**Background**
Owners of hobby and small-shop routers add a rotary axis to carve and mill long round work. The chuck holds one end; the free end sags and chatters. We need a tailstock, supplied with a centre, to carry that end. It sits in wood dust and light metal chips, is worked by hand and has no power supply. Planned volume is 3,000 a year.

**Goals**
- Support the work with 1,000 N of thrust and 300 N sideways at the point, anywhere in its travel.
- Give at least 500 N of thrust for a light 30 N hand force.
- Let the work turn at up to 3,000 rpm.
- Lock the set position by hand, without tools.
- Release the tooling without a hammer.

**Constraints**
- The chuck's axis is 65 mm above the table. The tailstock's point must match it within 0.1 mm in height when locked, anywhere in its travel.
- The table's T-slots run across the work's axis, 40 mm apart, and take M10 bolts. The point must reach every position between two slots, so it needs at least 40 mm of usable travel with the supplied centre.
- Tooling has Morse taper 2 shanks to ISO 296. The supplied centre fits 60 degree centre holes to DIN 332.
- Overall size, retracted, with the centre fitted: at most 230 mm long and 110 mm wide. Nothing may rise more than 140 mm above the table, moving parts included, because the gantry passes over.
- Mass at most 2.1 kg with the centre, as it is lifted on and off the table and sent by parcel.
- Works cost at most 60 euros, including the centre.
- Monthly oiling by the user is acceptable.

The designer's answer:

**What the point asks of everything behind it**

Thrust is simple: 1,000 N runs straight back into the table. At 65 mm height it tips the body about its rear edge. The side load is harder. At full travel the point stands well ahead of the body, so 300 N becomes a rocking moment that a sliding fit alone cannot hold steady. Travel follows from the table: 40 mm between slots, plus something for releasing the taper. I take 45 mm.

**Screw or lever to push the quill**

The tooling sits in a sliding quill. A lever feed is quick, but 500 N from 30 N is a ratio of 16.7, so 40 mm of travel needs 667 mm of hand movement. In a quarter turn that is a lever 425 mm long, under a 140 mm ceiling. A screw does it with a small wheel and holds its position when let go.

The feed is M10 x 1.5, left hand, so that a clockwise turn advances the point. A 67 mm wheel turns 30 N into 1.0 Nm. With friction of 0.15 in the thread and 0.1 at the collar, each newton of thrust costs about 1.7 Nmm, which gives some 580 N.

**A body cut from one long section**

The body is a T, 94 mm high and 85 mm long: a foot 90 mm wide and 16 mm thick under a block 48 mm wide. Its volume is about 375 cm³. In cast iron that is 2.7 kg, over the limit before anything else is fitted; in aluminium 6061 it is about 1.0 kg. At 3,000 a year the cost aim favours an extruded T, sawn and milled, over milling away a solid block. The price is one constant section along the bore.

Two pairs of slots, 40 mm apart, match the table. A third pair would add 40 mm and bring the length to 248 mm, which is too long. The slots are 12 mm wide and open to the sides, so bolts already in the table slide in along its T-slots from left and right. A 20 mm washer fits between the block and the foot's edge. Under full thrust the front bolts see about 1,000 x 65 / 62.5 = 1,040 N between them.

**The quill and its two stops**

The quill is C45, 24.99 mm across and 119 mm long, induction hardened and ground. It runs in a honed 25 H6 bore with 0.007 to 0.029 mm of play. Retracted, it stands 29 mm out in front and runs 5 mm into the rear cap; at full stroke 45 mm is still in the body. The side load's moment at the body's face is then 300 N x 127 mm = 38 Nm, about 32 MPa in the quill, where the keyway weakens it.

A dog-point screw in a keyway stops the quill turning. The keyway's rear end is the forward stop. The feed nut meeting the screw's collar is the rear stop.

The nut is brass, screwed into the quill's tail. At full stroke seven full turns are engaged, at about 6 MPa under 1,000 N. The screw's collar bears on a flanged composite bush in the cap. Three M4 screws hold the cap, at 333 N or 38 MPa each.

**Taking the play out instead of pinching the quill**

An M8 lever at 3.2 Nm, about 71 N on its 45 mm arm, pulls with 2,000 N. Pressed straight down on the quill 24.5 mm behind the front face, that resists only 39 Nm of upward rocking about the quill's tail, where the load makes 51. Slitting the body and tapping it for a clamp screw would work that thread in aluminium.

Instead, the lever draws together two scalloped brass cotters in a cross bore above the quill. They touch it about 30 degrees each side of its top and wedge it down. Without friction that gives 2 x 2,000 / tan 30° = 6,900 N. I count on 4,200 N, an estimate still to be tested. It resists 83 Nm upward and 101 Nm downward, against 51 and 38. Straight across, only friction holds: 2 x 0.15 x 4,200 N x 20 mm = 25 Nm, against 51.

**A point that turns with the work**

A fixed point at 3,000 rpm and 1,000 N, rubbing at 3 mm radius with friction 0.1, makes 0.1 x 1,000 / sin 30° x 0.003 x 314 = 188 W in the centre hole. So the point turns.

Three bought bearings share the work. A sealed 6000 ball bearing at the front takes 617 N from the side load. A needle bearing 24 mm behind it takes 317 N. A 51100 ball thrust bearing takes the thrust, which a deep groove bearing this small should not carry alone. A shim chosen for each centre closes the thrust bearing before load comes.

The housing is hardened 42CrMo4, the spindle 100Cr6. The spindle's weakest section, the 9.2 mm undercut, sees 86 MPa.

**Letting go of the taper**

In the last 2 mm of retraction the feed screw's tip meets a plug in the shank's end and pushes the centre free. The shank is 56.5 mm long, shorter than the standard 64, so 43 of the 45 mm remain usable.

**Where the money goes**

Quill, nut, screw, cap, cotters and centre parts are turned, each with its fits in as few chuckings as possible. The wheel is sand cast iron: a pattern is cheap at this volume, and only hub and rim are machined. Bearings, bush, washers, lever and screws are catalogue parts.

**Order of assembly**

1. Lock the nut into the quill.
2. Put the cotter nut into its cross bore first; it cannot pass the quill later. Slide in the oiled quill, then fit guide screw and lock nut.
3. Press the bush into the cap, pass the feed screw through, turn it into the nut and screw the cap down.
4. Fit thrust washer, wheel, washer and self-locking nut. Set 0.1 mm end play, then tighten the set screw on its flat.
5. Fit cotter sleeve and lever.
6. Press the needle bearing into the housing, then the spindle with its front bearing, shim and greased thrust bearing. Fit the tail plug.

**Check against the brief**

- Thrust 1,000 N: met, with 38 MPa at most, in cap screws that yield at 640.
- Side load 300 N at full travel: strength met, with 32 MPa in C45 that yields above 300, and 86 x 2 for the notch = 172 MPa in a turning spindle that endures about 300 even unhardened. The lock's grip is to be tested; across it falls short, and bedding the quill on two lines must be worked out.
- 500 N from 30 N: about 580 N calculated; to be tested, as it rests on friction.
- 3,000 rpm: within the bearings' catalogue speeds, over 6,000 even for the 51100; warming to be tested.
- Lock by hand: one lever, half a turn to free. If it runs dry, it needs a push.
- Release without a hammer: provided by the screw; force to be tested.
- Height within 0.1 mm at the point: missed at worst. 0.09 mm is calculated; the bearings' play comes on top and has only 0.01 mm left, where the needle bearing alone can take 0.02. At 300 N the quill bends by another 300 x 127³ / (3 x 210,000 x 16,700) = 0.06 mm. Closer fits and a stiffer quill are needed, then measuring under load. The 0.09 mm is at full stroke with all tolerances against us (0.04 from the bore's position, 0.015 from the quill pressed down in its play, 0.035 from socket, housing and spindle); at the retracted quill's mouth it is under 0.05 mm. The bore's position tolerance to the sole is 0.02 mm because it counts 0.5 + 127 / 85 = 2 times at the point: with 0.05 mm the point could be 0.09 + 2 x 0.03 = 0.15 mm off. That costs finer boring and more measuring.
- T-slots and M10 bolts: met.
- Usable travel 40 mm: met, 43 mm. A standard 64 mm shank leaves 40.5 mm, a tanged one only 29.5 mm.
- Morse 2 and 60 degree point: angles met, but the shank is 56.5 mm long, not the standard 64. It must be lengthened, with the tail plug's head sunk flush, which leaves 40.5 mm of travel, unless the buyer accepts the short one.
- Size: met, 208 mm long with the quill drawn back as far as the seated centre allows, 95 mm wide over the lever, 127 mm high with the lever swung up.
- Mass: met, about 1.9 kg: body 1.0, centre 0.27, quill 0.26, wheel 0.17, the rest 0.22.
- Cost 60 euros: not costed; quotes and machining times are needed before release. The extrusion, the cast wheel and the catalogue parts serve it.

Three weak spots stay open. There is no wiper, so only the close fit keeps dust out of the bore; one must be added, unless a dust test shows that monthly oiling is enough. Unlocked at full stroke, the play lets the point wander up to 0.10 mm each way, so lock it before the work turns. A hand's full 5 Nm against the forward stop makes up to 3,200 N, if friction is slightly lower than reckoned above, and loads the guide screw's dog in bending with roughly 3,200 x 3 / 16.3 = 590 MPa; hardened screws (45H, about 1,400 MPa) take it, soft ones would not. The pressure on the aluminium thread around it is still to be worked out.

design.py (build123d, millimetres) builds the pieces and their assembly, and ends with product, the parts list, where each made piece names the folder of its shop programs. Its other words: bodies: what moves as one, the first standing still; joins: how the copies of a body hold; joints: a tree, each at 0 in the pose drawn; after: joints that move first; holds_by: the pair that keeps a setting, or hand, or load; stops: copies that meet at the end of a range; couples: gears, screws, belts and cables; order: each copy with the way it comes from, and how far; show: about six seconds of the product at work; stands: false if it is held, hung or bolted down; mounted: what a wall, door or bench holds; comes_out: pulls right out; beside: lies by the product; yearly: how many are made in a year; spec: the ratings, loads, sizes and flows of such a product; fills: oil, gas, sand, potting or vacuum in a vessel, not drawn; tolerances: datums, sizes and fits that matter, by piece.

FILE: design.py

from math import atan, cos, degrees, radians, sin, tan

from build123d import *


# Morse taper 2 (ISO 296): the quill's socket and the live centre's shank
MT2_GAUGE, MT2_TAPER, MT2_DEPTH = 17.78, 0.04995, 64

PLAY = 0.03  # running fits, off the shaft
QUILL_PLAY = 0.01  # H6/g5: 0.007 to 0.029
INNER_TIGHT, OUTER_TIGHT = 0.004, 0.015  # seats of the ball bearing: k5, and a light press fit
CUP_TIGHT, RACEWAY_UNDER = 0.015, 0.003  # the middle of N6 and h5, for the drawn needle cup
EDGE = 0.5  # broken edges
CENTRE_HOLE_D, CENTRE_HOLE_L = 3.5, 3  # 60 degrees, for the lathe and the grinder

# Body
CENTRE_HEIGHT = 65
BODY_L, BODY_W, BODY_H = 85, 48, 94
FOOT_W, FOOT_H = 90, 16
TOP_CHAMFER, END_CHAMFER, FOOT_CHAMFER = 1.2, 0.8, 0.6
SLOT_W, SLOT_PITCH, SLOT_L = 12, 40, 20  # for M10 table bolts
SLOT_XS = [(BODY_L - SLOT_PITCH) / 2, (BODY_L + SLOT_PITCH) / 2]
BORE = 25

# Quill
QUILL_OUT, QUILL_CHAMFER = 29, 0.8  # fully retracted
QUILL_L, STROKE = 119, 45  # the tail runs back into the cap, so that 45 stays in the bore at full stroke
QUILL_BORE = 15  # room for the feed screw, and core of the nut's seat
SKIRT_BORE, SKIRT_L = 19.5, 6  # the tail passes over the nut's flange, the collar and the bush
GUIDE_X, GUIDE_THREAD, GUIDE_PITCH, GUIDE_L = 12, 8, 1.25, 20  # dog-point screw and lock nut on the far wall
DOG_D, DOG_L, DOG_GAP = 5.5, 4, 0.5  # ISO 4028
KEYWAY_W, KEYWAY_DEPTH, KEYWAY_ROOT, KEYWAY_OVERRUN = 5.6, 2.5, 0.76, 2  # its hardened rear end is the forward stop
KEYWAY_FROM = QUILL_OUT + GUIDE_X - KEYWAY_OVERRUN
KEYWAY_TO = QUILL_OUT + GUIDE_X + STROKE - (KEYWAY_W - DOG_D) / 2
GUIDE_Y = BORE / 2 - KEYWAY_DEPTH + DOG_GAP + GUIDE_L

# Feed nut and screw: M10 x 1.5 left hand, so that a clockwise turn advances the quill
FEED_D, FEED_PITCH = 10, 1.5
NUT_D, NUT_PITCH, NUT_L = 16, 1, 15  # screwed in with thread lock; left hand too, so that the rear stop tightens it
NUT_CHAMFER, NUT_RELIEF_D, NUT_RELIEF_L = 0.8, 14.4, 2
NUT_FLANGE_D, NUT_FLANGE_T, PEG_W, PEG_CIRCLE = 19, 3, 3.5, 18  # two notches for a peg spanner
NUT_SEAT = NUT_L + 2 * NUT_PITCH
FEED_L, FEED_CHAMFER = 56.5, 1  # the tip pushes the centre out in the last 2 mm of retraction, a full-length shank in the last 4.5
FEED_RELIEF_D, FEED_RELIEF_L = 7.7, 3
COLLAR_D, COLLAR_T = 17, 2.5
FLAT_L, FLAT_DEPTH = 8, 1.5  # the set screw on it carries the torque
STUD_D, STUD_PITCH, STUD_L, STUD_CHAMFER = 8, 1.25, 13, 0.8  # its self-locking nut takes the pull of retraction
STUD_RELIEF_D, STUD_RELIEF_L = 6.2, 2
WASHER_BORE, WASHER_D, WASHER_T = 8.4, 16, 1.6  # ISO 7089
END_PLAY = 0.1  # set with the wheel nut, before the set screw is tightened

# Rear cap
CAP_D, CAP_T, NOTCH_W, NOTCH_DEPTH = 44, 10, 8, 4.5
CAP_SCREWS, CAP_CIRCLE, CAP_TURN, CAP_SCREW_D = 3, 36, 180, 4  # one screw at the top
CAP_HOLE, CAP_SCREW_L, CAP_TAP_DEPTH = 4.5, 16, 12
SPIGOT_D, SPIGOT_L, RECESS_D = 28, 2, 25.4  # the recess takes the quill's tail
CAP_BOSS_D, CAP_BOSS_L, CAP_WASHER_T = 20, 2, 1.5  # boss and thrust washer lie inside the wheel's hub
BUSH_D, BUSH_L, BUSH_FLANGE_D, BUSH_FLANGE_T = 12, 7, 18, 1  # ISO 3547
BUSH_SEAT = CAP_T + CAP_BOSS_L - EDGE - (BUSH_L - BUSH_FLANGE_T)

# Handwheel
WHEEL_D, RIM_T, RIM_Z, RIM_BORE, RIM_INSIDE_R = 67, 11, 23.5, 50, 7
HUB_D, HUB_TURNED_L, HUB_L = 25, 9, 16
HUB_RECESS_D, HUB_RECESS_L = 20.6, 3.2  # its floor runs on the thrust washer
BOSS_D, DRAFT = 28, 1
SPOKES, SPOKE_CORNER, SPOKE_ROOT = 4, 2.2, 1.5
SPOKE_ROWS = [(10, 12, 12, 5), (15, 13, 12, 5.5), (19, 18, 11.5, 6.5), (23, 22.5, 11, 6), (28, 23.5, 11, 5)]  # radius, z, width, height
SET_SCREW_D, SET_SCREW_L, SET_SCREW_Z = 6, 8, 7.5  # fitted with thread lock
WHEEL_TURN = -95
HUB_Z = COLLAR_T + BUSH_L + EDGE + CAP_WASHER_T + END_PLAY - HUB_RECESS_L  # along the feed screw, from the collar's front
JOURNAL_END, FLAT_Z = HUB_Z + HUB_L - 1, HUB_Z + SET_SCREW_Z

# Quill lock: the lever draws two scalloped cotters together, which wedge the quill down into its bore
LOCK_X, LOCK_RISE = 24.5, 17  # above the quill's axis
LOCK_BORE, LOCK_DEPTH = 16, 44  # blind, from the far wall
COTTER_D, COTTER_GAP, COTTER_NUT_L, COTTER_SLEEVE_L, COTTER_HOLE = 15.9, 9, 13, 19, 8.4
LOCK_THREAD, LOCK_PITCH, LOCK_THREAD_L, LEVER_SEAT_D, LEVER_SEAT_L = 8, 1.25, 40, 13, 4  # greased
LEVER_NECK_D, LEVER_HEAD_D, LEVER_HEAD_L, LEVER_CROWN, LEVER_TOP = 13.5, 15, 7, 3.5, 19
LEVER_TEETH_D, LEVER_TEETH_L = 10, 6
LEVER_ROWS = [(0, 15, 9, 5), (14, 16.5, 8, 5.5), (29, 20.5, 9.5, 6), (45, 24, 10, 5.5)]  # radius, z, width, height

# Live centre; z runs from the cup's face toward the shank
HEAD_D, HEAD_L, HEAD_BACK_D, HEAD_BACK_L = 33, 24.5, 28, 3.5
SHANK_OUT, SHANK_IN, SHANK_END_D, SHANK_END_L = 3.5, 56.5, 14, 5.5  # a short Morse 2 shank without tang: the standard one goes 64 in
GAUGE_Z = HEAD_L + HEAD_BACK_L + SHANK_OUT
HOUSING_L = GAUGE_Z + SHANK_IN
GREASE_BORE, GREASE_Z = 6, 66  # through the shank, to grease the bearings and to push the spindle out
PLUG_D, PLUG_PITCH, PLUG_L, PLUG_TAP_DEPTH, PLUG_SINK = 5, 0.8, 8, 10, 5.8  # the feed screw ejects the centre by the plug's head
POINT_D, POINT_L, POINT_ANGLE = 15.5, 8.5, 60  # for DIN 332 centre holes
POINT_FLAT = 0.6  # the smallest tip that the grinder leaves
CONE_L = (POINT_D - POINT_FLAT) / 2 / tan(radians(POINT_ANGLE / 2))
BEARING_BORE, BEARING_D, BEARING_W, INNER_RING_D = 10, 26, 8, 15.1  # 6000-2RS C3: its two tight seats take up most of the clearance
SEAL_D, SEAL_T, SEAL_SUNK = 22, 0.8, 0.3
SHIM_D, SHIM_T = 16, 1  # picked for each centre from 1 to 1.35, up to 0.05 over the measured gap, so that the thrust bearing is closed
THRUST_D, THRUST_H, THRUST_CLEAR, THRUST_BALL, THRUST_BALLS = 24, 9, 11, 4.762, 10  # 51100
NEEDLE_BORE, NEEDLE_D, NEEDLE_L, NEEDLE_WALL, NEEDLE, NEEDLES, NEEDLE_Z = 8, 12, 8, 0.5, 1.5, 15, 24  # HK0808
FRONT_SEAT_D, TAIL_SEAT_D, SPINDLE_D = BEARING_D - OUTER_TIGHT, NEEDLE_D - CUP_TIGHT, BEARING_BORE + INNER_TIGHT
RACEWAY_D = NEEDLE_BORE - RACEWAY_UNDER
SEAT_RELIEF_D, SEAT_RELIEF_W, SEAT_RELIEF_Z = 26.4, 1.1, BEARING_W - 0.15  # at the ground shoulder on to which the outer ring is pressed
THRUST_ROOM = THRUST_D + 0.5
CUP_ROOM, CUP_ROOM_Z = NEEDLE_D + 2, NEEDLE_Z - 1  # its floor stops the mandrel that presses the needle cup in
THRUST_Z = BEARING_W + SHIM_T + THRUST_H
SPINDLE_JOURNAL_L, SPINDLE_LEAD, UNDERCUT_D, UNDERCUT_W = 14, 2, 9.2, 1
SPINDLE_TAIL_Z = NEEDLE_Z + NEEDLE_L + EDGE
TAIL_SEAT_Z = SPINDLE_TAIL_Z + 1.5
CENTRE_X, CENTRE_Y = 155, -46

UP = (Align.CENTER, Align.CENTER, Align.MIN)
DOWN = (Align.CENTER, Align.CENTER, Align.MAX)


def morse(depth):
    """Diameter of the taper at a depth behind its gauge line."""
    return MT2_GAUGE - MT2_TAPER * depth


def boss_d(z):
    """Diameter of the handwheel's drafted boss."""
    return BOSS_D + 2 * z * tan(radians(DRAFT))


def rim(part, d, z):
    """The round edge of that diameter at that height."""
    return [e for e in part.edges().filter_by(GeomType.CIRCLE) if abs(2 * e.radius - d) < 0.001 and abs(e.arc_center.Z - z) < 0.001]


def body_section(sole=0):
    """The extruded T as (y, z) corners."""
    foot, wall = FOOT_W / 2, BODY_W / 2
    half = [(foot, sole), (foot, FOOT_H - FOOT_CHAMFER), (foot - FOOT_CHAMFER, FOOT_H), (wall, FOOT_H), (wall, BODY_H - TOP_CHAMFER), (wall - TOP_CHAMFER, BODY_H)]
    return half + [(-y, z) for y, z in reversed(half)]


def make_body():
    with BuildPart() as body:
        with BuildSketch(Plane.YZ):
            Polygon(*body_section(), align=None)
        extrude(amount=BODY_L)
        ends = body.edges().group_by(Axis.X)
        chamfer(ends[0] + ends[-1], END_CHAMFER)
        with BuildSketch(Plane.XY.offset(FOOT_H - FOOT_CHAMFER)) as slots:
            with Locations([(x, side * FOOT_W / 2) for x in SLOT_XS for side in (-1, 1)]):
                SlotOverall(2 * SLOT_L, SLOT_W, rotation=90)
        extrude(amount=-FOOT_H, mode=Mode.SUBTRACT)
        extrude(slots.sketch, amount=FOOT_CHAMFER, taper=-45, mode=Mode.SUBTRACT)
        with Locations(on_axis(BODY_L)):
            CounterBoreHole(BORE / 2, SPIGOT_D / 2, SPIGOT_L + EDGE)
            with PolarLocations(CAP_CIRCLE / 2, CAP_SCREWS, CAP_TURN):
                Hole(CAP_SCREW_D / 2, CAP_TAP_DEPTH)
        with Locations(Location((0, 0, CENTRE_HEIGHT), (0, -90, 0))):
            CounterSinkHole(BORE / 2, BORE / 2 + EDGE, counter_sink_angle=90)
        with Locations(across(LOCK_X, BODY_W / 2, LOCK_RISE)):
            Hole(LOCK_BORE / 2, LOCK_DEPTH)
        with Locations(across(GUIDE_X, BODY_W / 2)):
            Hole(GUIDE_THREAD / 2, BODY_W / 2)
    return body.part


def make_quill():
    with BuildPart() as quill:
        Cylinder((BORE - QUILL_PLAY) / 2, QUILL_L, align=UP)
        chamfer(quill.edges().filter_by(GeomType.CIRCLE), QUILL_CHAMFER)
        Cone(MT2_GAUGE / 2, morse(MT2_DEPTH) / 2, MT2_DEPTH, align=UP, mode=Mode.SUBTRACT)  # Morse 2 socket
        with Locations((0, 0, QUILL_L)):
            CounterBoreHole(QUILL_BORE / 2, NUT_D / 2, SKIRT_L + NUT_SEAT, QUILL_L - MT2_DEPTH)
            Hole(SKIRT_BORE / 2, SKIRT_L)
        chamfer(rim(quill, MT2_GAUGE, 0) + rim(quill, NUT_D, QUILL_L - SKIRT_L), EDGE)
        with BuildSketch(Plane.YZ.offset(BORE / 2)):
            SlotCenterPoint((0, (KEYWAY_FROM + KEYWAY_TO) / 2), (0, KEYWAY_TO), KEYWAY_W)
        extrude(amount=-KEYWAY_DEPTH, mode=Mode.SUBTRACT)
        fillet(quill.faces(Select.LAST).filter_by(Axis.X).edges(), KEYWAY_ROOT)
    return quill.part


def make_feed_nut():
    with BuildPart() as nut:
        Cylinder(NUT_FLANGE_D / 2, NUT_FLANGE_T, align=UP)
        chamfer(rim(nut, NUT_FLANGE_D, NUT_FLANGE_T), EDGE)
        with BuildSketch(), PolarLocations(NUT_FLANGE_D / 2, 2):
            SlotCenterToCenter(NUT_FLANGE_D - PEG_CIRCLE, PEG_W)
        extrude(amount=NUT_FLANGE_T, mode=Mode.SUBTRACT)
        Cylinder(NUT_RELIEF_D / 2, NUT_RELIEF_L, align=DOWN)
        with Locations((0, 0, -NUT_L)):
            Cylinder(NUT_D / 2, NUT_L - NUT_RELIEF_L, align=UP)
        chamfer(rim(nut, NUT_D, -NUT_L), NUT_CHAMFER)
        Hole(FEED_D / 2)
    return nut.part


def make_feed_screw():
    with BuildPart() as screw:
        Cylinder(FEED_RELIEF_D / 2, FEED_RELIEF_L, align=DOWN)
        with Locations((0, 0, -FEED_L)):
            Cylinder(FEED_D / 2, FEED_L - FEED_RELIEF_L, align=UP)
        Cylinder(COLLAR_D / 2, COLLAR_T, align=UP)
        Cylinder((FEED_D - PLAY) / 2, JOURNAL_END, align=UP)
        with Locations((0, 0, JOURNAL_END + STUD_L)):
            Cylinder(STUD_RELIEF_D / 2, STUD_L, align=DOWN)
            Cylinder(STUD_D / 2, STUD_L - STUD_RELIEF_L, align=DOWN)
        chamfer(rim(screw, STUD_D, JOURNAL_END + STUD_L), STUD_CHAMFER)
        chamfer(rim(screw, FEED_D, -FEED_L), FEED_CHAMFER)
        chamfer(rim(screw, FEED_D - PLAY, JOURNAL_END) + rim(screw, COLLAR_D, 0) + rim(screw, COLLAR_D, COLLAR_T), EDGE)
        with Locations((0, 0, -FEED_L)):
            Cone(CENTRE_HOLE_D / 2, 0, CENTRE_HOLE_L, align=UP, mode=Mode.SUBTRACT)
        with Locations((FEED_D / 2, 0, FLAT_Z)):
            Box(2 * FLAT_DEPTH, FEED_D, FLAT_L, mode=Mode.SUBTRACT)
    return screw.part


def make_rear_cap():
    with BuildPart() as cap:
        Cylinder(CAP_D / 2, CAP_T, align=UP)
        Cylinder(CAP_BOSS_D / 2, CAP_T + CAP_BOSS_L, align=UP)
        Cylinder((SPIGOT_D - PLAY) / 2, SPIGOT_L, align=DOWN)
        Hole(BUSH_D / 2)
        with Locations((0, 0, BUSH_SEAT)):
            Cylinder(RECESS_D / 2, BUSH_SEAT + SPIGOT_L, align=DOWN, mode=Mode.SUBTRACT)
        chamfer(rim(cap, CAP_D, CAP_T) + rim(cap, SPIGOT_D - PLAY, -SPIGOT_L), EDGE)
        chamfer(rim(cap, BUSH_D, BUSH_SEAT), BUSH_FLANGE_T)
        with BuildSketch(Plane.XY.offset(CAP_T)):
            with PolarLocations(CAP_D / 2, CAP_SCREWS, CAP_TURN):
                SlotCenterToCenter(CAP_D - CAP_CIRCLE, NOTCH_W)
        extrude(amount=-NOTCH_DEPTH, mode=Mode.SUBTRACT)
        with PolarLocations(CAP_CIRCLE / 2, CAP_SCREWS, CAP_TURN):
            Hole(CAP_HOLE / 2)
    return cap.part


def wheel_blank(stock=0):
    """Rim, boss and dished spokes as cast, with stock where the lathe cuts."""
    with BuildPart() as spoke:
        for radius, z, width, height in SPOKE_ROWS:
            with BuildSketch(Plane.YZ.offset(radius)), Locations((0, z)):
                RectangleRounded(width, height, SPOKE_CORNER)
        loft()
    with BuildPart() as blank:
        with BuildSketch(Plane.XZ):
            with Locations((RIM_BORE / 2 + RIM_INSIDE_R, RIM_Z)):
                Circle(RIM_INSIDE_R)
            with Locations(((WHEEL_D - RIM_T) / 2, RIM_Z)):
                Circle(RIM_T / 2 + stock, mode=Mode.INTERSECT)
        revolve(axis=Axis.Z)
        with Locations((0, 0, -stock)):
            Cone(boss_d(-stock) / 2, boss_d(HUB_L) / 2, HUB_L + stock, align=UP)
        with PolarLocations(0, SPOKES, 180 / SPOKES):
            add(spoke.part)
        fillet(blank.edges(Select.NEW), SPOKE_ROOT)
    return blank.part


def make_handwheel():
    with BuildPart() as wheel:
        add(wheel_blank())
        with BuildSketch():
            Circle(BOSS_D)
            Circle(HUB_D / 2, mode=Mode.SUBTRACT)
        extrude(amount=HUB_TURNED_L, mode=Mode.SUBTRACT)
        Hole(FEED_D / 2)
        Hole(HUB_RECESS_D / 2, HUB_RECESS_L)
        chamfer(rim(wheel, HUB_D, 0) + rim(wheel, FEED_D, HUB_RECESS_L), EDGE)
        with Locations(Location((0, 0, SET_SCREW_Z), (0, 90, 0))):
            Cylinder(SET_SCREW_D / 2, BOSS_D / 2 + 1, align=UP, mode=Mode.SUBTRACT)
    return wheel.part


def cotter(length, hole):
    """z runs outward from the inner end; the quill lies toward +x."""
    with BuildPart() as piece:
        Cylinder(COTTER_D / 2, length, align=UP)
        chamfer(rim(piece, COTTER_D, length), EDGE)
        Hole(hole / 2)
        with Locations((LOCK_RISE, 0, -COTTER_GAP / 2)):
            Cylinder((BORE - QUILL_PLAY) / 2, COTTER_D, rotation=(90, 0, 0), mode=Mode.SUBTRACT)
    return piece.part


def make_cotter_nut():
    return cotter(COTTER_NUT_L, LOCK_THREAD)


def make_cotter_sleeve():
    return cotter(COTTER_SLEEVE_L, COTTER_HOLE)


def make_centre_housing():
    with BuildPart() as housing:
        Cylinder(HEAD_D / 2, HEAD_L, align=UP)
        with Locations((0, 0, HEAD_L)):
            Cone(HEAD_D / 2, HEAD_BACK_D / 2, HEAD_BACK_L, align=UP)
        with Locations((0, 0, GAUGE_Z - SHANK_OUT)):  # Morse 2 shank
            Cone(morse(-SHANK_OUT) / 2, morse(SHANK_IN - SHANK_END_L) / 2, SHANK_OUT + SHANK_IN - SHANK_END_L, align=UP)
        Cylinder(SHANK_END_D / 2, HOUSING_L, align=UP)
        for d, depth in (FRONT_SEAT_D, BEARING_W), (THRUST_ROOM, THRUST_Z), (CUP_ROOM, CUP_ROOM_Z), (TAIL_SEAT_D, TAIL_SEAT_Z), (GREASE_BORE, GREASE_Z):
            Hole(d / 2, depth)
        for d, depth in (TAIL_SEAT_D - 0.3, TAIL_SEAT_Z), (GREASE_BORE, GREASE_Z):  # the drills' points
            with Locations((0, 0, depth)):
                Cone(d / 2, 0, 0.3 * d, align=UP, mode=Mode.SUBTRACT)
        with Locations((0, 0, SEAT_RELIEF_Z)):
            Cylinder(SEAT_RELIEF_D / 2, SEAT_RELIEF_W, align=DOWN, mode=Mode.SUBTRACT)
        with Locations((0, 0, HOUSING_L)):
            Hole((PLUG_D - PLUG_PITCH) / 2)
            CounterSinkHole(PLUG_D / 2, PLUG_SINK / 2, PLUG_TAP_DEPTH, counter_sink_angle=60)
        chamfer(rim(housing, HEAD_D, 0) + rim(housing, SHANK_END_D, HOUSING_L) + rim(housing, FRONT_SEAT_D, 0) + rim(housing, TAIL_SEAT_D, CUP_ROOM_Z), EDGE)
    return housing.part


def make_point_spindle():
    with BuildPart() as spindle:
        Cylinder(POINT_D / 2, POINT_L, align=DOWN)
        with Locations((0, 0, -POINT_L)):
            Cone(POINT_FLAT / 2, POINT_D / 2, CONE_L, align=DOWN)
        Cylinder(SPINDLE_D / 2, SPINDLE_JOURNAL_L, align=UP)
        Cylinder(RACEWAY_D / 2, SPINDLE_TAIL_Z, align=UP)
        with Locations((0, 0, SPINDLE_JOURNAL_L)):
            Cone(SPINDLE_D / 2, RACEWAY_D / 2, SPINDLE_LEAD, align=UP)
        with BuildSketch(Plane.XZ), Locations((UNDERCUT_D / 2, 0)):
            SlotOverall(POINT_D, UNDERCUT_W, align=(Align.MIN, Align.MIN))
        revolve(axis=Axis.Z, mode=Mode.SUBTRACT)
        chamfer(rim(spindle, RACEWAY_D, SPINDLE_TAIL_Z), EDGE)
        with Locations((0, 0, SPINDLE_TAIL_Z)):
            Cone(0, CENTRE_HOLE_D / 2, CENTRE_HOLE_L, align=DOWN, mode=Mode.SUBTRACT)
    return spindle.part


# Bought parts


def make_ring(bore, outside, width):
    with BuildPart() as ring:
        Cylinder(outside / 2, width, align=UP)
        Hole(bore / 2)
    return ring.part


def make_outer_ring():
    with BuildPart() as ring:
        add(make_ring(INNER_RING_D + 0.2, BEARING_D, BEARING_W))
        fillet(rim(ring, BEARING_D, 0) + rim(ring, BEARING_D, BEARING_W), 0.3)
        with Locations((0, 0, 0), (0, 0, BEARING_W)):
            Cylinder(SEAL_D / 2, 2 * (SEAL_SUNK + SEAL_T), mode=Mode.SUBTRACT)
    return ring.part


def make_thrust_washer(bore, outside):
    with BuildPart() as washer:
        add(make_ring(bore, outside, (THRUST_H - 0.55 * THRUST_BALL) / 2))
        with Locations((0, 0, THRUST_H / 2 + 0.02 * THRUST_BALL - 0.02)):
            Torus((BEARING_BORE + THRUST_D) / 4, 0.52 * THRUST_BALL, mode=Mode.SUBTRACT)
    return washer.part


def make_thrust_balls():
    track = (BEARING_BORE + THRUST_D) / 4
    with BuildPart() as balls:
        Cylinder(track + 0.58 * THRUST_BALL, 0.35 * THRUST_BALL)
        Hole(track - 0.58 * THRUST_BALL)
        with PolarLocations(track, THRUST_BALLS):
            Sphere(THRUST_BALL / 2)
    return balls.part


def make_needle_cup():
    with BuildPart() as cup:
        Cylinder(NEEDLE_D / 2, NEEDLE_L)
        fillet(cup.edges().filter_by(GeomType.CIRCLE), 0.8 * NEEDLE_WALL)
        Cylinder(NEEDLE_D / 2 - NEEDLE_WALL, NEEDLE_L - 2 * NEEDLE_WALL, mode=Mode.SUBTRACT)
        Hole(NEEDLE_BORE / 2 + 0.2 * NEEDLE)
    return Pos(0, 0, NEEDLE_L / 2) * cup.part


def make_needles():
    track, room = (NEEDLE_BORE + NEEDLE) / 2, NEEDLE_L - 2 * NEEDLE_WALL
    with BuildPart() as needles:
        Cylinder(track + 0.25 * NEEDLE, room - 0.2)
        Hole(track - 0.2 * NEEDLE)
        with PolarLocations(track, NEEDLES):
            Cylinder(NEEDLE / 2 - 0.01, room - 0.4 * NEEDLE - 0.6)
    return Pos(0, 0, NEEDLE_L / 2) * needles.part


def make_bush():
    with BuildPart() as bush:
        Cylinder(BUSH_FLANGE_D / 2, BUSH_FLANGE_T, align=UP)
        Cylinder(BUSH_D / 2, BUSH_L - BUSH_FLANGE_T, align=DOWN)
        Hole(FEED_D / 2)
        chamfer(rim(bush, BUSH_D, BUSH_FLANGE_T - BUSH_L), 0.3)
        fillet(rim(bush, FEED_D, BUSH_FLANGE_T), 0.9 * BUSH_FLANGE_T)
    return bush.part


def make_lever_stud():
    with BuildPart() as stud:
        Cylinder(LOCK_THREAD / 2, LOCK_THREAD_L, align=DOWN)
        Cylinder(LEVER_SEAT_D / 2, LEVER_SEAT_L, align=UP)
        Cylinder(LEVER_TEETH_D / 2, LEVER_SEAT_L + LEVER_TEETH_L, align=UP)
        chamfer(rim(stud, LOCK_THREAD, -LOCK_THREAD_L) + rim(stud, LEVER_SEAT_D, 0), EDGE)
    return stud.part


def make_lever():
    with BuildPart() as lever:
        for radius, z, width, height in LEVER_ROWS:
            with BuildSketch(Plane.YZ.offset(radius)), Locations((0, z)):
                Ellipse(width / 2, height / 2)
        loft()
        fillet(lever.edges().group_by(Axis.X)[-1], 1.5)
        with BuildSketch(Plane.XZ) as hub, Locations((0, LEVER_TOP)):
            Rectangle(LEVER_NECK_D / 2, LEVER_TOP - LEVER_SEAT_L, align=(Align.MIN, Align.MAX))
            Rectangle(LEVER_HEAD_D / 2, LEVER_HEAD_L, align=(Align.MIN, Align.MAX))
            fillet(hub.vertices().group_by(Axis.Y)[-1].sort_by(Axis.X)[-1], LEVER_CROWN)
        revolve(axis=Axis.Z)
        Hole(LEVER_TEETH_D / 2, LEVER_SEAT_L + LEVER_TEETH_L)
    return lever.part


def make_nut(d, flats, height, insert=0):
    """A hexagon nut on z = 0; insert is the height of its nylon collar."""
    with BuildPart() as nut:
        Cylinder(0.58 * flats, height, align=UP)
        chamfer(nut.edges().filter_by(GeomType.CIRCLE), 0.1 * d)
        with BuildSketch():
            RegularPolygon(flats / 2, 6, major_radius=False)
        extrude(amount=height, mode=Mode.INTERSECT)
        if insert:
            with Locations((0, 0, height)):
                Cone(0.47 * flats, 0.4 * flats, insert, align=UP)
        Hole(d / 2)
    return nut.part


def make_screw(d, length, key, head=(0, 0), dog=(0, 0)):
    """A hexagon socket screw along -z; head and dog are (diameter, length)."""
    with BuildPart() as screw:
        Cylinder(d / 2, length - dog[1], align=DOWN)
        chamfer(rim(screw, d, dog[1] - length), 0.1 * d)
        if dog[1]:
            Cylinder(dog[0] / 2, length, align=DOWN)
        if head[1]:
            Cylinder(head[0] / 2, head[1], align=UP)
            chamfer(rim(screw, *head), 0.1 * d)
        with BuildSketch(Plane.XY.offset(head[1])):
            RegularPolygon(key / 2, 6, major_radius=False)
        extrude(amount=-0.75 * key, mode=Mode.SUBTRACT)
    return screw.part


def on_axis(x, turn=0):
    """A place on the quill's axis: z points to the handwheel, x down."""
    return Location((x, 0, CENTRE_HEIGHT), (0, 90, 0)) * Rot(0, 0, turn)


def across(x, y, rise=0):
    """A place on a cross hole: z points out of the far wall, x down."""
    return Location((x, y, CENTRE_HEIGHT + rise), (-90, 0, 90))


NUT_X = QUILL_L - QUILL_OUT - SKIRT_L
COLLAR_X = NUT_X + NUT_FLANGE_T
WHEEL = on_axis(COLLAR_X + HUB_Z, WHEEL_TURN)
LOCK = across(LOCK_X, COTTER_GAP / 2 + COTTER_SLEEVE_L, LOCK_RISE)
LEAN = atan((HEAD_D - SHANK_END_D) / 2 / (HOUSING_L - EDGE - HEAD_L))
CENTRE = Location((CENTRE_X, CENTRE_Y, HEAD_D / 2 * cos(LEAN) + HEAD_L * sin(LEAN)), (-90 - degrees(LEAN), 0, 0))

if __name__ == "__main__":
    cap_screw = make_screw(CAP_SCREW_D, CAP_SCREW_L, 3, head=(7, 4))
    seal = make_ring(INNER_RING_D, SEAL_D, SEAL_T)
    assembly = Compound(children=[
        Location() * make_body(),  # Body-1
        on_axis(-QUILL_OUT, 90) * make_quill(),  # Quill-1
        on_axis(NUT_X) * make_feed_nut(),  # Feed nut-1
        across(GUIDE_X, GUIDE_Y) * make_screw(GUIDE_THREAD, GUIDE_L, 4, dog=(DOG_D, DOG_L)),  # Guide screw-1
        across(GUIDE_X, BODY_W / 2) * make_nut(GUIDE_THREAD, 13, 4),  # Guide lock nut-1
        on_axis(COLLAR_X, WHEEL_TURN) * make_feed_screw(),  # Feed screw-1
        on_axis(BODY_L + BUSH_SEAT) * Rot(180, 0, 0) * make_bush(),  # Thrust bush-1
        on_axis(BODY_L) * make_rear_cap(),  # Rear cap-1
        *[on_axis(BODY_L + CAP_T - NOTCH_DEPTH) * place * cap_screw for place in PolarLocations(CAP_CIRCLE / 2, CAP_SCREWS, CAP_TURN)],  # Cap screw
        on_axis(BODY_L + CAP_T + CAP_BOSS_L) * make_ring(FEED_D + 0.1, CAP_BOSS_D, CAP_WASHER_T),  # Thrust washer-1
        WHEEL * make_handwheel(),  # Handwheel-1
        WHEEL * Location((FEED_D / 2 - FLAT_DEPTH + SET_SCREW_L, 0, SET_SCREW_Z), (0, 90, 0)) * make_screw(SET_SCREW_D, SET_SCREW_L, 3),  # Set screw-1
        WHEEL * Pos(0, 0, HUB_L) * make_ring(WASHER_BORE, WASHER_D, WASHER_T),  # Wheel washer-1
        WHEEL * Pos(0, 0, HUB_L + WASHER_T) * make_nut(STUD_D, 13, 6.8, insert=2.4),  # Wheel nut-1
        across(LOCK_X, -COTTER_GAP / 2, LOCK_RISE) * Rot(180, 0, 0) * make_cotter_nut(),  # Cotter nut-1
        across(LOCK_X, COTTER_GAP / 2, LOCK_RISE) * make_cotter_sleeve(),  # Cotter sleeve-1
        LOCK * make_lever_stud(),  # Lock screw-1
        LOCK * make_lever(),  # Lock handle-1
        CENTRE * make_centre_housing(),  # Centre housing-1
        CENTRE * Pos(0, 0, HOUSING_L) * make_screw(PLUG_D, PLUG_L, 4, head=(8.5, 5)),  # Tail plug-1
        CENTRE * make_point_spindle(),  # Point spindle-1
        CENTRE * make_outer_ring(),  # Front bearing outer ring-1
        CENTRE * make_ring(BEARING_BORE, INNER_RING_D, BEARING_W),  # Front bearing inner ring-1
        *[CENTRE * Pos(0, 0, z) * seal for z in (SEAL_SUNK, BEARING_W - SEAL_SUNK - SEAL_T)],  # Front bearing seal
        CENTRE * Pos(0, 0, BEARING_W) * make_ring(BEARING_BORE + 0.06, SHIM_D, SHIM_T),  # Shim ring-1
        CENTRE * Pos(0, 0, THRUST_Z - THRUST_H) * make_thrust_washer(BEARING_BORE, THRUST_D - 0.2),  # Thrust bearing shaft washer-1
        CENTRE * Pos(0, 0, THRUST_Z - THRUST_H / 2) * make_thrust_balls(),  # Thrust bearing balls-1
        CENTRE * Location((0, 0, THRUST_Z), (180, 0, 0)) * make_thrust_washer(THRUST_CLEAR, THRUST_D),  # Thrust bearing housing washer-1
        CENTRE * Pos(0, 0, NEEDLE_Z) * make_needle_cup(),  # Tail bearing cup-1
        CENTRE * Pos(0, 0, NEEDLE_Z) * make_needles(),  # Tail bearing needles-1
    ])

FULL_FEED = STROKE / FEED_PITCH * 360
LOCK_FREE = -180
COTTER_SLACK = -LOCK_FREE / 360 * LOCK_PITCH  # shared between the two cotters
UNLOCKED = {"lock": LOCK_FREE, "cotter nut": COTTER_SLACK / 2, "cotter sleeve": COTTER_SLACK / 2}
LOCK_OUT = -(LOCK_THREAD_L - COTTER_SLEEVE_L - COTTER_GAP) / LOCK_PITCH * 360  # it leaves its thread
POINT_X = -QUILL_OUT - STROKE - GAUGE_Z - POINT_L - CONE_L  # the tip, with the centre in the quill at full stroke
SHANKWARD = CENTRE.z_axis.direction
POINTWARD = -SHANKWARD
FRONT_BEARING = ["Front bearing outer ring-1", "Front bearing inner ring-1", "Front bearing seal-1", "Front bearing seal-2"]
THRUST_BEARING = ["Thrust bearing housing washer-1", "Thrust bearing balls-1", "Thrust bearing shaft washer-1"]
TAIL_BEARING = ["Tail bearing cup-1", "Tail bearing needles-1"]
FRONT_UNIT = {"bought": "sealed ball bearing 6000-2RS C3, 10 x 26 x 8", "material": "bearing steel 100Cr6", "finish": "ground steel"}
THRUST_UNIT = {"bought": "thrust ball bearing 51100, 10 x 24 x 9", "material": "bearing steel 100Cr6", "finish": "ground steel"}
NEEDLE_UNIT = {"bought": "drawn cup needle bearing HK0808, 8 x 12 x 8", "material": "bearing steel 100Cr6", "finish": "bright steel"}
COMPOSITE = {"material": "mild steel strip with sintered bronze and PTFE lining", "finish": "tin-plated steel"}
LEVER_UNIT = {"bought": f"low adjustable clamping lever M{LOCK_THREAD} x {LOCK_THREAD_L}, lever {LEVER_ROWS[-1][0]} mm, zinc"}


def thread(male, d, pitch, start, end):
    # The feed thread and the nut's seat are left hand; listed without their hand
    return {"male": male, "d": d, "pitch": pitch, "from": start, "to": end}


product = {
    "name": "MT2 tailstock for a 4th axis",
    "yearly": 3000,
    "pieces": {
        "Body": {"folder": "body", "material": "aluminium 6061-T6", "finish": "matt aluminium"},
        "Quill": {"folder": "quill", "material": "steel C45", "finish": "ground steel",
                  "threads": [thread(False, NUT_D, NUT_PITCH, [0, 0, QUILL_L - SKIRT_L - NUT_SEAT], [0, 0, QUILL_L - SKIRT_L])]},
        "Feed nut": {"folder": "feed_nut", "material": "brass C360", "finish": "brass",
                     "threads": [thread(False, FEED_D, FEED_PITCH, [0, 0, -NUT_L], [0, 0, NUT_FLANGE_T]),
                                 thread(True, NUT_D, NUT_PITCH, [0, 0, -NUT_L], [0, 0, -NUT_RELIEF_L])]},
        "Feed screw": {"folder": "feed_screw", "material": "steel C45", "finish": "blackened steel",
                       "threads": [thread(True, FEED_D, FEED_PITCH, [0, 0, -FEED_L], [0, 0, -FEED_RELIEF_L]),
                                   thread(True, STUD_D, STUD_PITCH, [0, 0, JOURNAL_END + STUD_RELIEF_L], [0, 0, JOURNAL_END + STUD_L])]},
        "Rear cap": {"folder": "rear_cap", "material": "aluminium 6061-T6", "finish": "matt aluminium"},
        "Handwheel": {"folder": "handwheel", "material": "cast iron", "finish": "chrome"},
        "Cotter nut": {"folder": "cotter_nut", "material": "brass C360", "finish": "brass",
                       "threads": [thread(False, LOCK_THREAD, LOCK_PITCH, [0, 0, 0], [0, 0, COTTER_NUT_L])]},
        "Cotter sleeve": {"folder": "cotter_sleeve", "material": "brass C360", "finish": "brass"},
        "Centre housing": {"folder": "centre_housing", "material": "alloy steel 42CrMo4", "finish": "ground steel"},
        "Point spindle": {"folder": "point_spindle", "material": "bearing steel 100Cr6", "finish": "ground steel"},
        "Cap screw": {"bought": f"ISO4762 M{CAP_SCREW_D}x{CAP_SCREW_L}", "finish": "zinc steel"},
        "Set screw": {"bought": f"ISO4026 M{SET_SCREW_D}x{SET_SCREW_L}", "finish": "blackened steel"},
        "Guide screw": {"bought": f"dog-point set screw ISO 4028 M{GUIDE_THREAD} x {GUIDE_L}, 45H", "material": "alloy steel 42CrMo4", "finish": "blackened steel", "grams": 6,
                        "threads": [thread(True, GUIDE_THREAD, GUIDE_PITCH, [0, 0, 0], [0, 0, DOG_L - GUIDE_L])]},
        "Guide lock nut": {"bought": f"ISO4035 M{GUIDE_THREAD}", "finish": "blackened steel"},
        "Wheel washer": {"bought": f"ISO7089 M{STUD_D}", "finish": "zinc steel"},
        "Wheel nut": {"bought": f"ISO7040 M{STUD_D}", "finish": "zinc steel"},
        "Lock screw": {**LEVER_UNIT, "material": "mild steel", "finish": "blackened steel", "grams": 22,
                       "threads": [thread(True, LOCK_THREAD, LOCK_PITCH, [0, 0, 0], [0, 0, -LOCK_THREAD_L])]},
        "Lock handle": {**LEVER_UNIT, "material": "zinc die casting", "finish": "black powder coat", "grams": 23},
        "Thrust bush": {"bought": "flanged composite bush 10 x 12 x 7, flange 18", **COMPOSITE, "grams": 2.87},
        "Thrust washer": {"bought": "composite thrust washer 10 x 20 x 1.5, ISO 6525", **COMPOSITE, "grams": 2.7},  # lining toward the wheel
        "Tail plug": {"bought": f"ISO4762 M{PLUG_D}x{PLUG_L}", "finish": "zinc steel"},
        "Front bearing outer ring": {**FRONT_UNIT, "grams": 13},
        "Front bearing inner ring": {**FRONT_UNIT, "grams": 6},
        "Front bearing seal": {**FRONT_UNIT, "material": "rubber NBR", "finish": "black rubber", "grams": 0.3},
        "Shim ring": {"bought": "shim ring 10 x 16 x 1, steel, DIN 988", "material": "steel strip, cold rolled", "finish": "steel", "grams": 1},
        "Thrust bearing housing washer": {**THRUST_UNIT, "grams": 7},
        "Thrust bearing balls": {**THRUST_UNIT, "grams": 5},
        "Thrust bearing shaft washer": {**THRUST_UNIT, "grams": 7.5},
        "Tail bearing cup": {**NEEDLE_UNIT, "material": "case-hardened sheet steel", "grams": 1.49},
        "Tail bearing needles": {**NEEDLE_UNIT, "material": "bearing steel 100Cr6 needles in a steel cage", "grams": 1.22},
    },
    "bodies": {
        "frame": ["Body-1"],
        "quill": ["Quill-1", "Feed nut-1"],
        "wheel": ["Handwheel-1", "Feed screw-1", "Set screw-1", "Wheel washer-1", "Wheel nut-1"],
        "cotter nut": ["Cotter nut-1"],
        "cotter sleeve": ["Cotter sleeve-1"],
        "lock": ["Lock screw-1", "Lock handle-1"],
        "point": ["Point spindle-1", "Front bearing inner ring-1", "Shim ring-1", "Thrust bearing shaft washer-1", "Thrust bearing balls-1", "Tail bearing needles-1"],
    },
    "joins": [
        ["Thrust bush-1", "Rear cap-1", "press"],  # the bush is sold oversize and drawn at its nominal size
        ["Front bearing outer ring-1", "Centre housing-1", "press"],
        ["Front bearing inner ring-1", "Point spindle-1", "press"],
        ["Thrust bearing shaft washer-1", "Point spindle-1", "press"],
        ["Tail bearing cup-1", "Centre housing-1", "press"],
    ],
    "joints": [
        *[{"name": name, "type": "slide", "on": "frame", "moves": name, "at": LOCK.position, "axis": [0, side, 0], "range": [0, COTTER_SLACK], "after": {"lock": LOCK_FREE}}
          for name, side in (("cotter nut", -1), ("cotter sleeve", 1))],
        {"name": "lock", "type": "screw", "on": "cotter nut", "moves": "lock", "at": LOCK.position, "axis": [0, -1, 0], "pitch": LOCK_PITCH, "range": [LOCK_OUT, 0], "comes_out": True},
        {"name": "wheel", "type": "hinge", "on": "frame", "moves": "wheel", "at": WHEEL.position, "axis": [-1, 0, 0], "range": [0, FULL_FEED], "after": UNLOCKED},
        {"name": "quill", "type": "slide", "on": "frame", "moves": "quill", "at": [0, 0, CENTRE_HEIGHT], "axis": [-1, 0, 0], "range": [0, STROKE], "after": UNLOCKED,
         "holds_by": ["Cotter sleeve-1", "Quill-1"]},  # the self-locking feed thread carries the thrust; the cotters take up the play
        {"name": "point", "type": "hinge", "on": "frame", "moves": "point", "at": CENTRE.position, "axis": SHANKWARD},
    ],
    "couples": [{"follows": "quill", "drive": "wheel", "ratio": FEED_PITCH / 360, "left": True, "between": ["Feed nut-1", "Feed screw-1"]}],
    "stops": [
        {"joint": "quill", "at": 0, "between": ["Feed nut-1", "Feed screw-1"]},
        {"joint": "quill", "at": STROKE, "between": ["Quill-1", "Guide screw-1"]},
        {"joint": "lock", "at": 0, "between": ["Lock screw-1", "Cotter sleeve-1"]},
        {"joint": "cotter nut", "at": 0, "between": ["Cotter nut-1", "Quill-1"]},
        {"joint": "cotter sleeve", "at": 0, "between": ["Cotter sleeve-1", "Quill-1"]},
        *[{"joint": name, "at": COTTER_SLACK, "between": ["Lock screw-1", "Cotter sleeve-1"]} for name in ("cotter nut", "cotter sleeve")],
    ],
    "order": [
        {"put": ["Body-1"]},
        {"put": ["Cotter nut-1"], "from": [0, 1, 0], "travel": 45},
        {"group": "quill", "steps": [{"put": ["Quill-1"]}, {"put": ["Feed nut-1"], "from": [1, 0, 0], "travel": 25}]},
        {"put": ["@quill"], "from": [1, 0, 0], "travel": 120},  # oiled
        {"put": ["Guide screw-1"], "from": [0, 1, 0], "travel": 20},
        {"put": ["Guide lock nut-1"], "from": [0, 1, 0], "travel": 10},
        {"group": "cap", "steps": [
            {"put": ["Rear cap-1"]},
            {"put": ["Thrust bush-1"], "from": [-1, 0, 0], "travel": 20},
            {"put": ["Feed screw-1"], "from": [-1, 0, 0], "travel": 45}]},
        {"put": ["@cap"], "from": [1, 0, 0], "travel": 65},  # the greased feed screw is turned into its nut on the way
        {"put": ["Cap screw-1", "Cap screw-2", "Cap screw-3"], "from": [1, 0, 0], "travel": 25},
        {"put": ["Thrust washer-1"], "from": [1, 0, 0], "travel": 30},
        {"put": ["Handwheel-1"], "from": [1, 0, 0], "travel": 30},
        {"put": ["Wheel washer-1"], "from": [1, 0, 0], "travel": 15},
        {"put": ["Wheel nut-1"], "from": [1, 0, 0], "travel": 15},
        {"put": ["Set screw-1"], "from": WHEEL.x_axis.direction, "travel": 12},
        {"put": ["Cotter sleeve-1"], "from": [0, 1, 0], "travel": 30},
        {"put": ["Lock screw-1", "Lock handle-1"], "from": [0, 1, 0], "travel": 45},
        {"group": "spindle", "steps": [
            {"put": ["Point spindle-1"]},
            {"put": FRONT_BEARING, "from": SHANKWARD, "travel": 35},
            {"put": ["Shim ring-1"], "from": SHANKWARD, "travel": 30},
            {"put": THRUST_BEARING, "from": SHANKWARD, "travel": 30}]},
        {"group": "centre", "steps": [
            {"put": ["Centre housing-1"]},
            {"put": TAIL_BEARING, "from": POINTWARD, "travel": 35},
            {"put": ["@spindle"], "from": POINTWARD, "travel": 35},  # pressed by the outer ring, on to its shoulder
            {"put": ["Tail plug-1"], "from": SHANKWARD, "travel": 12}]},
        {"put": ["@centre"], "from": [0, 0, 1], "travel": 40},
    ],
    "show": [
        {"move": UNLOCKED, "seconds": 0.8},
        {"move": {"wheel": 0.55 * FULL_FEED}, "seconds": 4, "steady": True},
        {"move": dict.fromkeys(UNLOCKED, 0), "seconds": 0.8},
        {"move": {"point": 720}, "seconds": 1},
    ],
    "fills": [{"in": "Centre housing-1", "of": "lithium grease NLGI 2", "litres": 0.001}],  # thrust and tail bearings
    "stands": False,
    "mounted": ["Body-1"],
    "beside": ["Centre housing-1"],
    "tolerances": {
        "Body": {"datums": [[BODY_L / 2, 0, 0], [BODY_L, 0, FOOT_H]],
                 "features": [{"at": [BODY_L / 2, 0, CENTRE_HEIGHT], "size": "H6", "position": 0.02, "ra": 0.4}]},  # it counts twice at the point
        "Quill": {"datums": [[0, (BORE - QUILL_PLAY) / 2, QUILL_L / 2]],
                  "features": [{"at": [0, (BORE - QUILL_PLAY) / 2, QUILL_L / 2], "size": [-0.006, 0.003], "ra": 0.4}]},  # the socket is ground from this face, true to it within 0.01
        "Centre housing": {"datums": [[MT2_GAUGE / 2, 0, GAUGE_Z]],
                           "features": [{"at": [FRONT_SEAT_D / 2, 0, BEARING_W / 2], "size": [-0.004, 0.005], "position": 0.008},
                                        {"at": [TAIL_SEAT_D / 2, 0, NEEDLE_Z + NEEDLE_L / 2], "size": [-0.005, 0.006], "position": 0.008}]},
        "Point spindle": {"datums": [[SPINDLE_D / 2, 0, BEARING_W / 2]],
                          "features": [{"at": [SPINDLE_D / 2, 0, BEARING_W / 2], "size": "js5"},
                                       {"at": [RACEWAY_D / 2, 0, NEEDLE_Z + NEEDLE_L / 2], "size": "js5", "position": 0.008, "ra": 0.2},
                                       {"at": [POINT_D / 2, 0, -POINT_L / 2], "position": 0.008}]},
    },
    "spec": {
        "grams": 2100,  # at most
        "rpm": 3000,  # of the live centre
        "mates": [["Quill-1", "MT2 socket"], ["Centre housing-1", "MT2 shank"]],
        "work": [{"drive": "wheel", "by": "hand", "out": "quill", "travel": STROKE, "newtons": 500}],
        "loads": [{"on": "Quill-1", "newtons": 1000, "way": [1, 0, 0], "at": [-QUILL_OUT, 0, CENTRE_HEIGHT]},
                  {"on": "Quill-1", "newtons": 300, "way": [0, 0, -1], "at": [POINT_X, 0, CENTRE_HEIGHT]},
                  {"joint": "wheel", "newton_metres": 5},  # a hand's full force, as on the lock
                  {"joint": "lock", "newtons": 150}],
    },
}
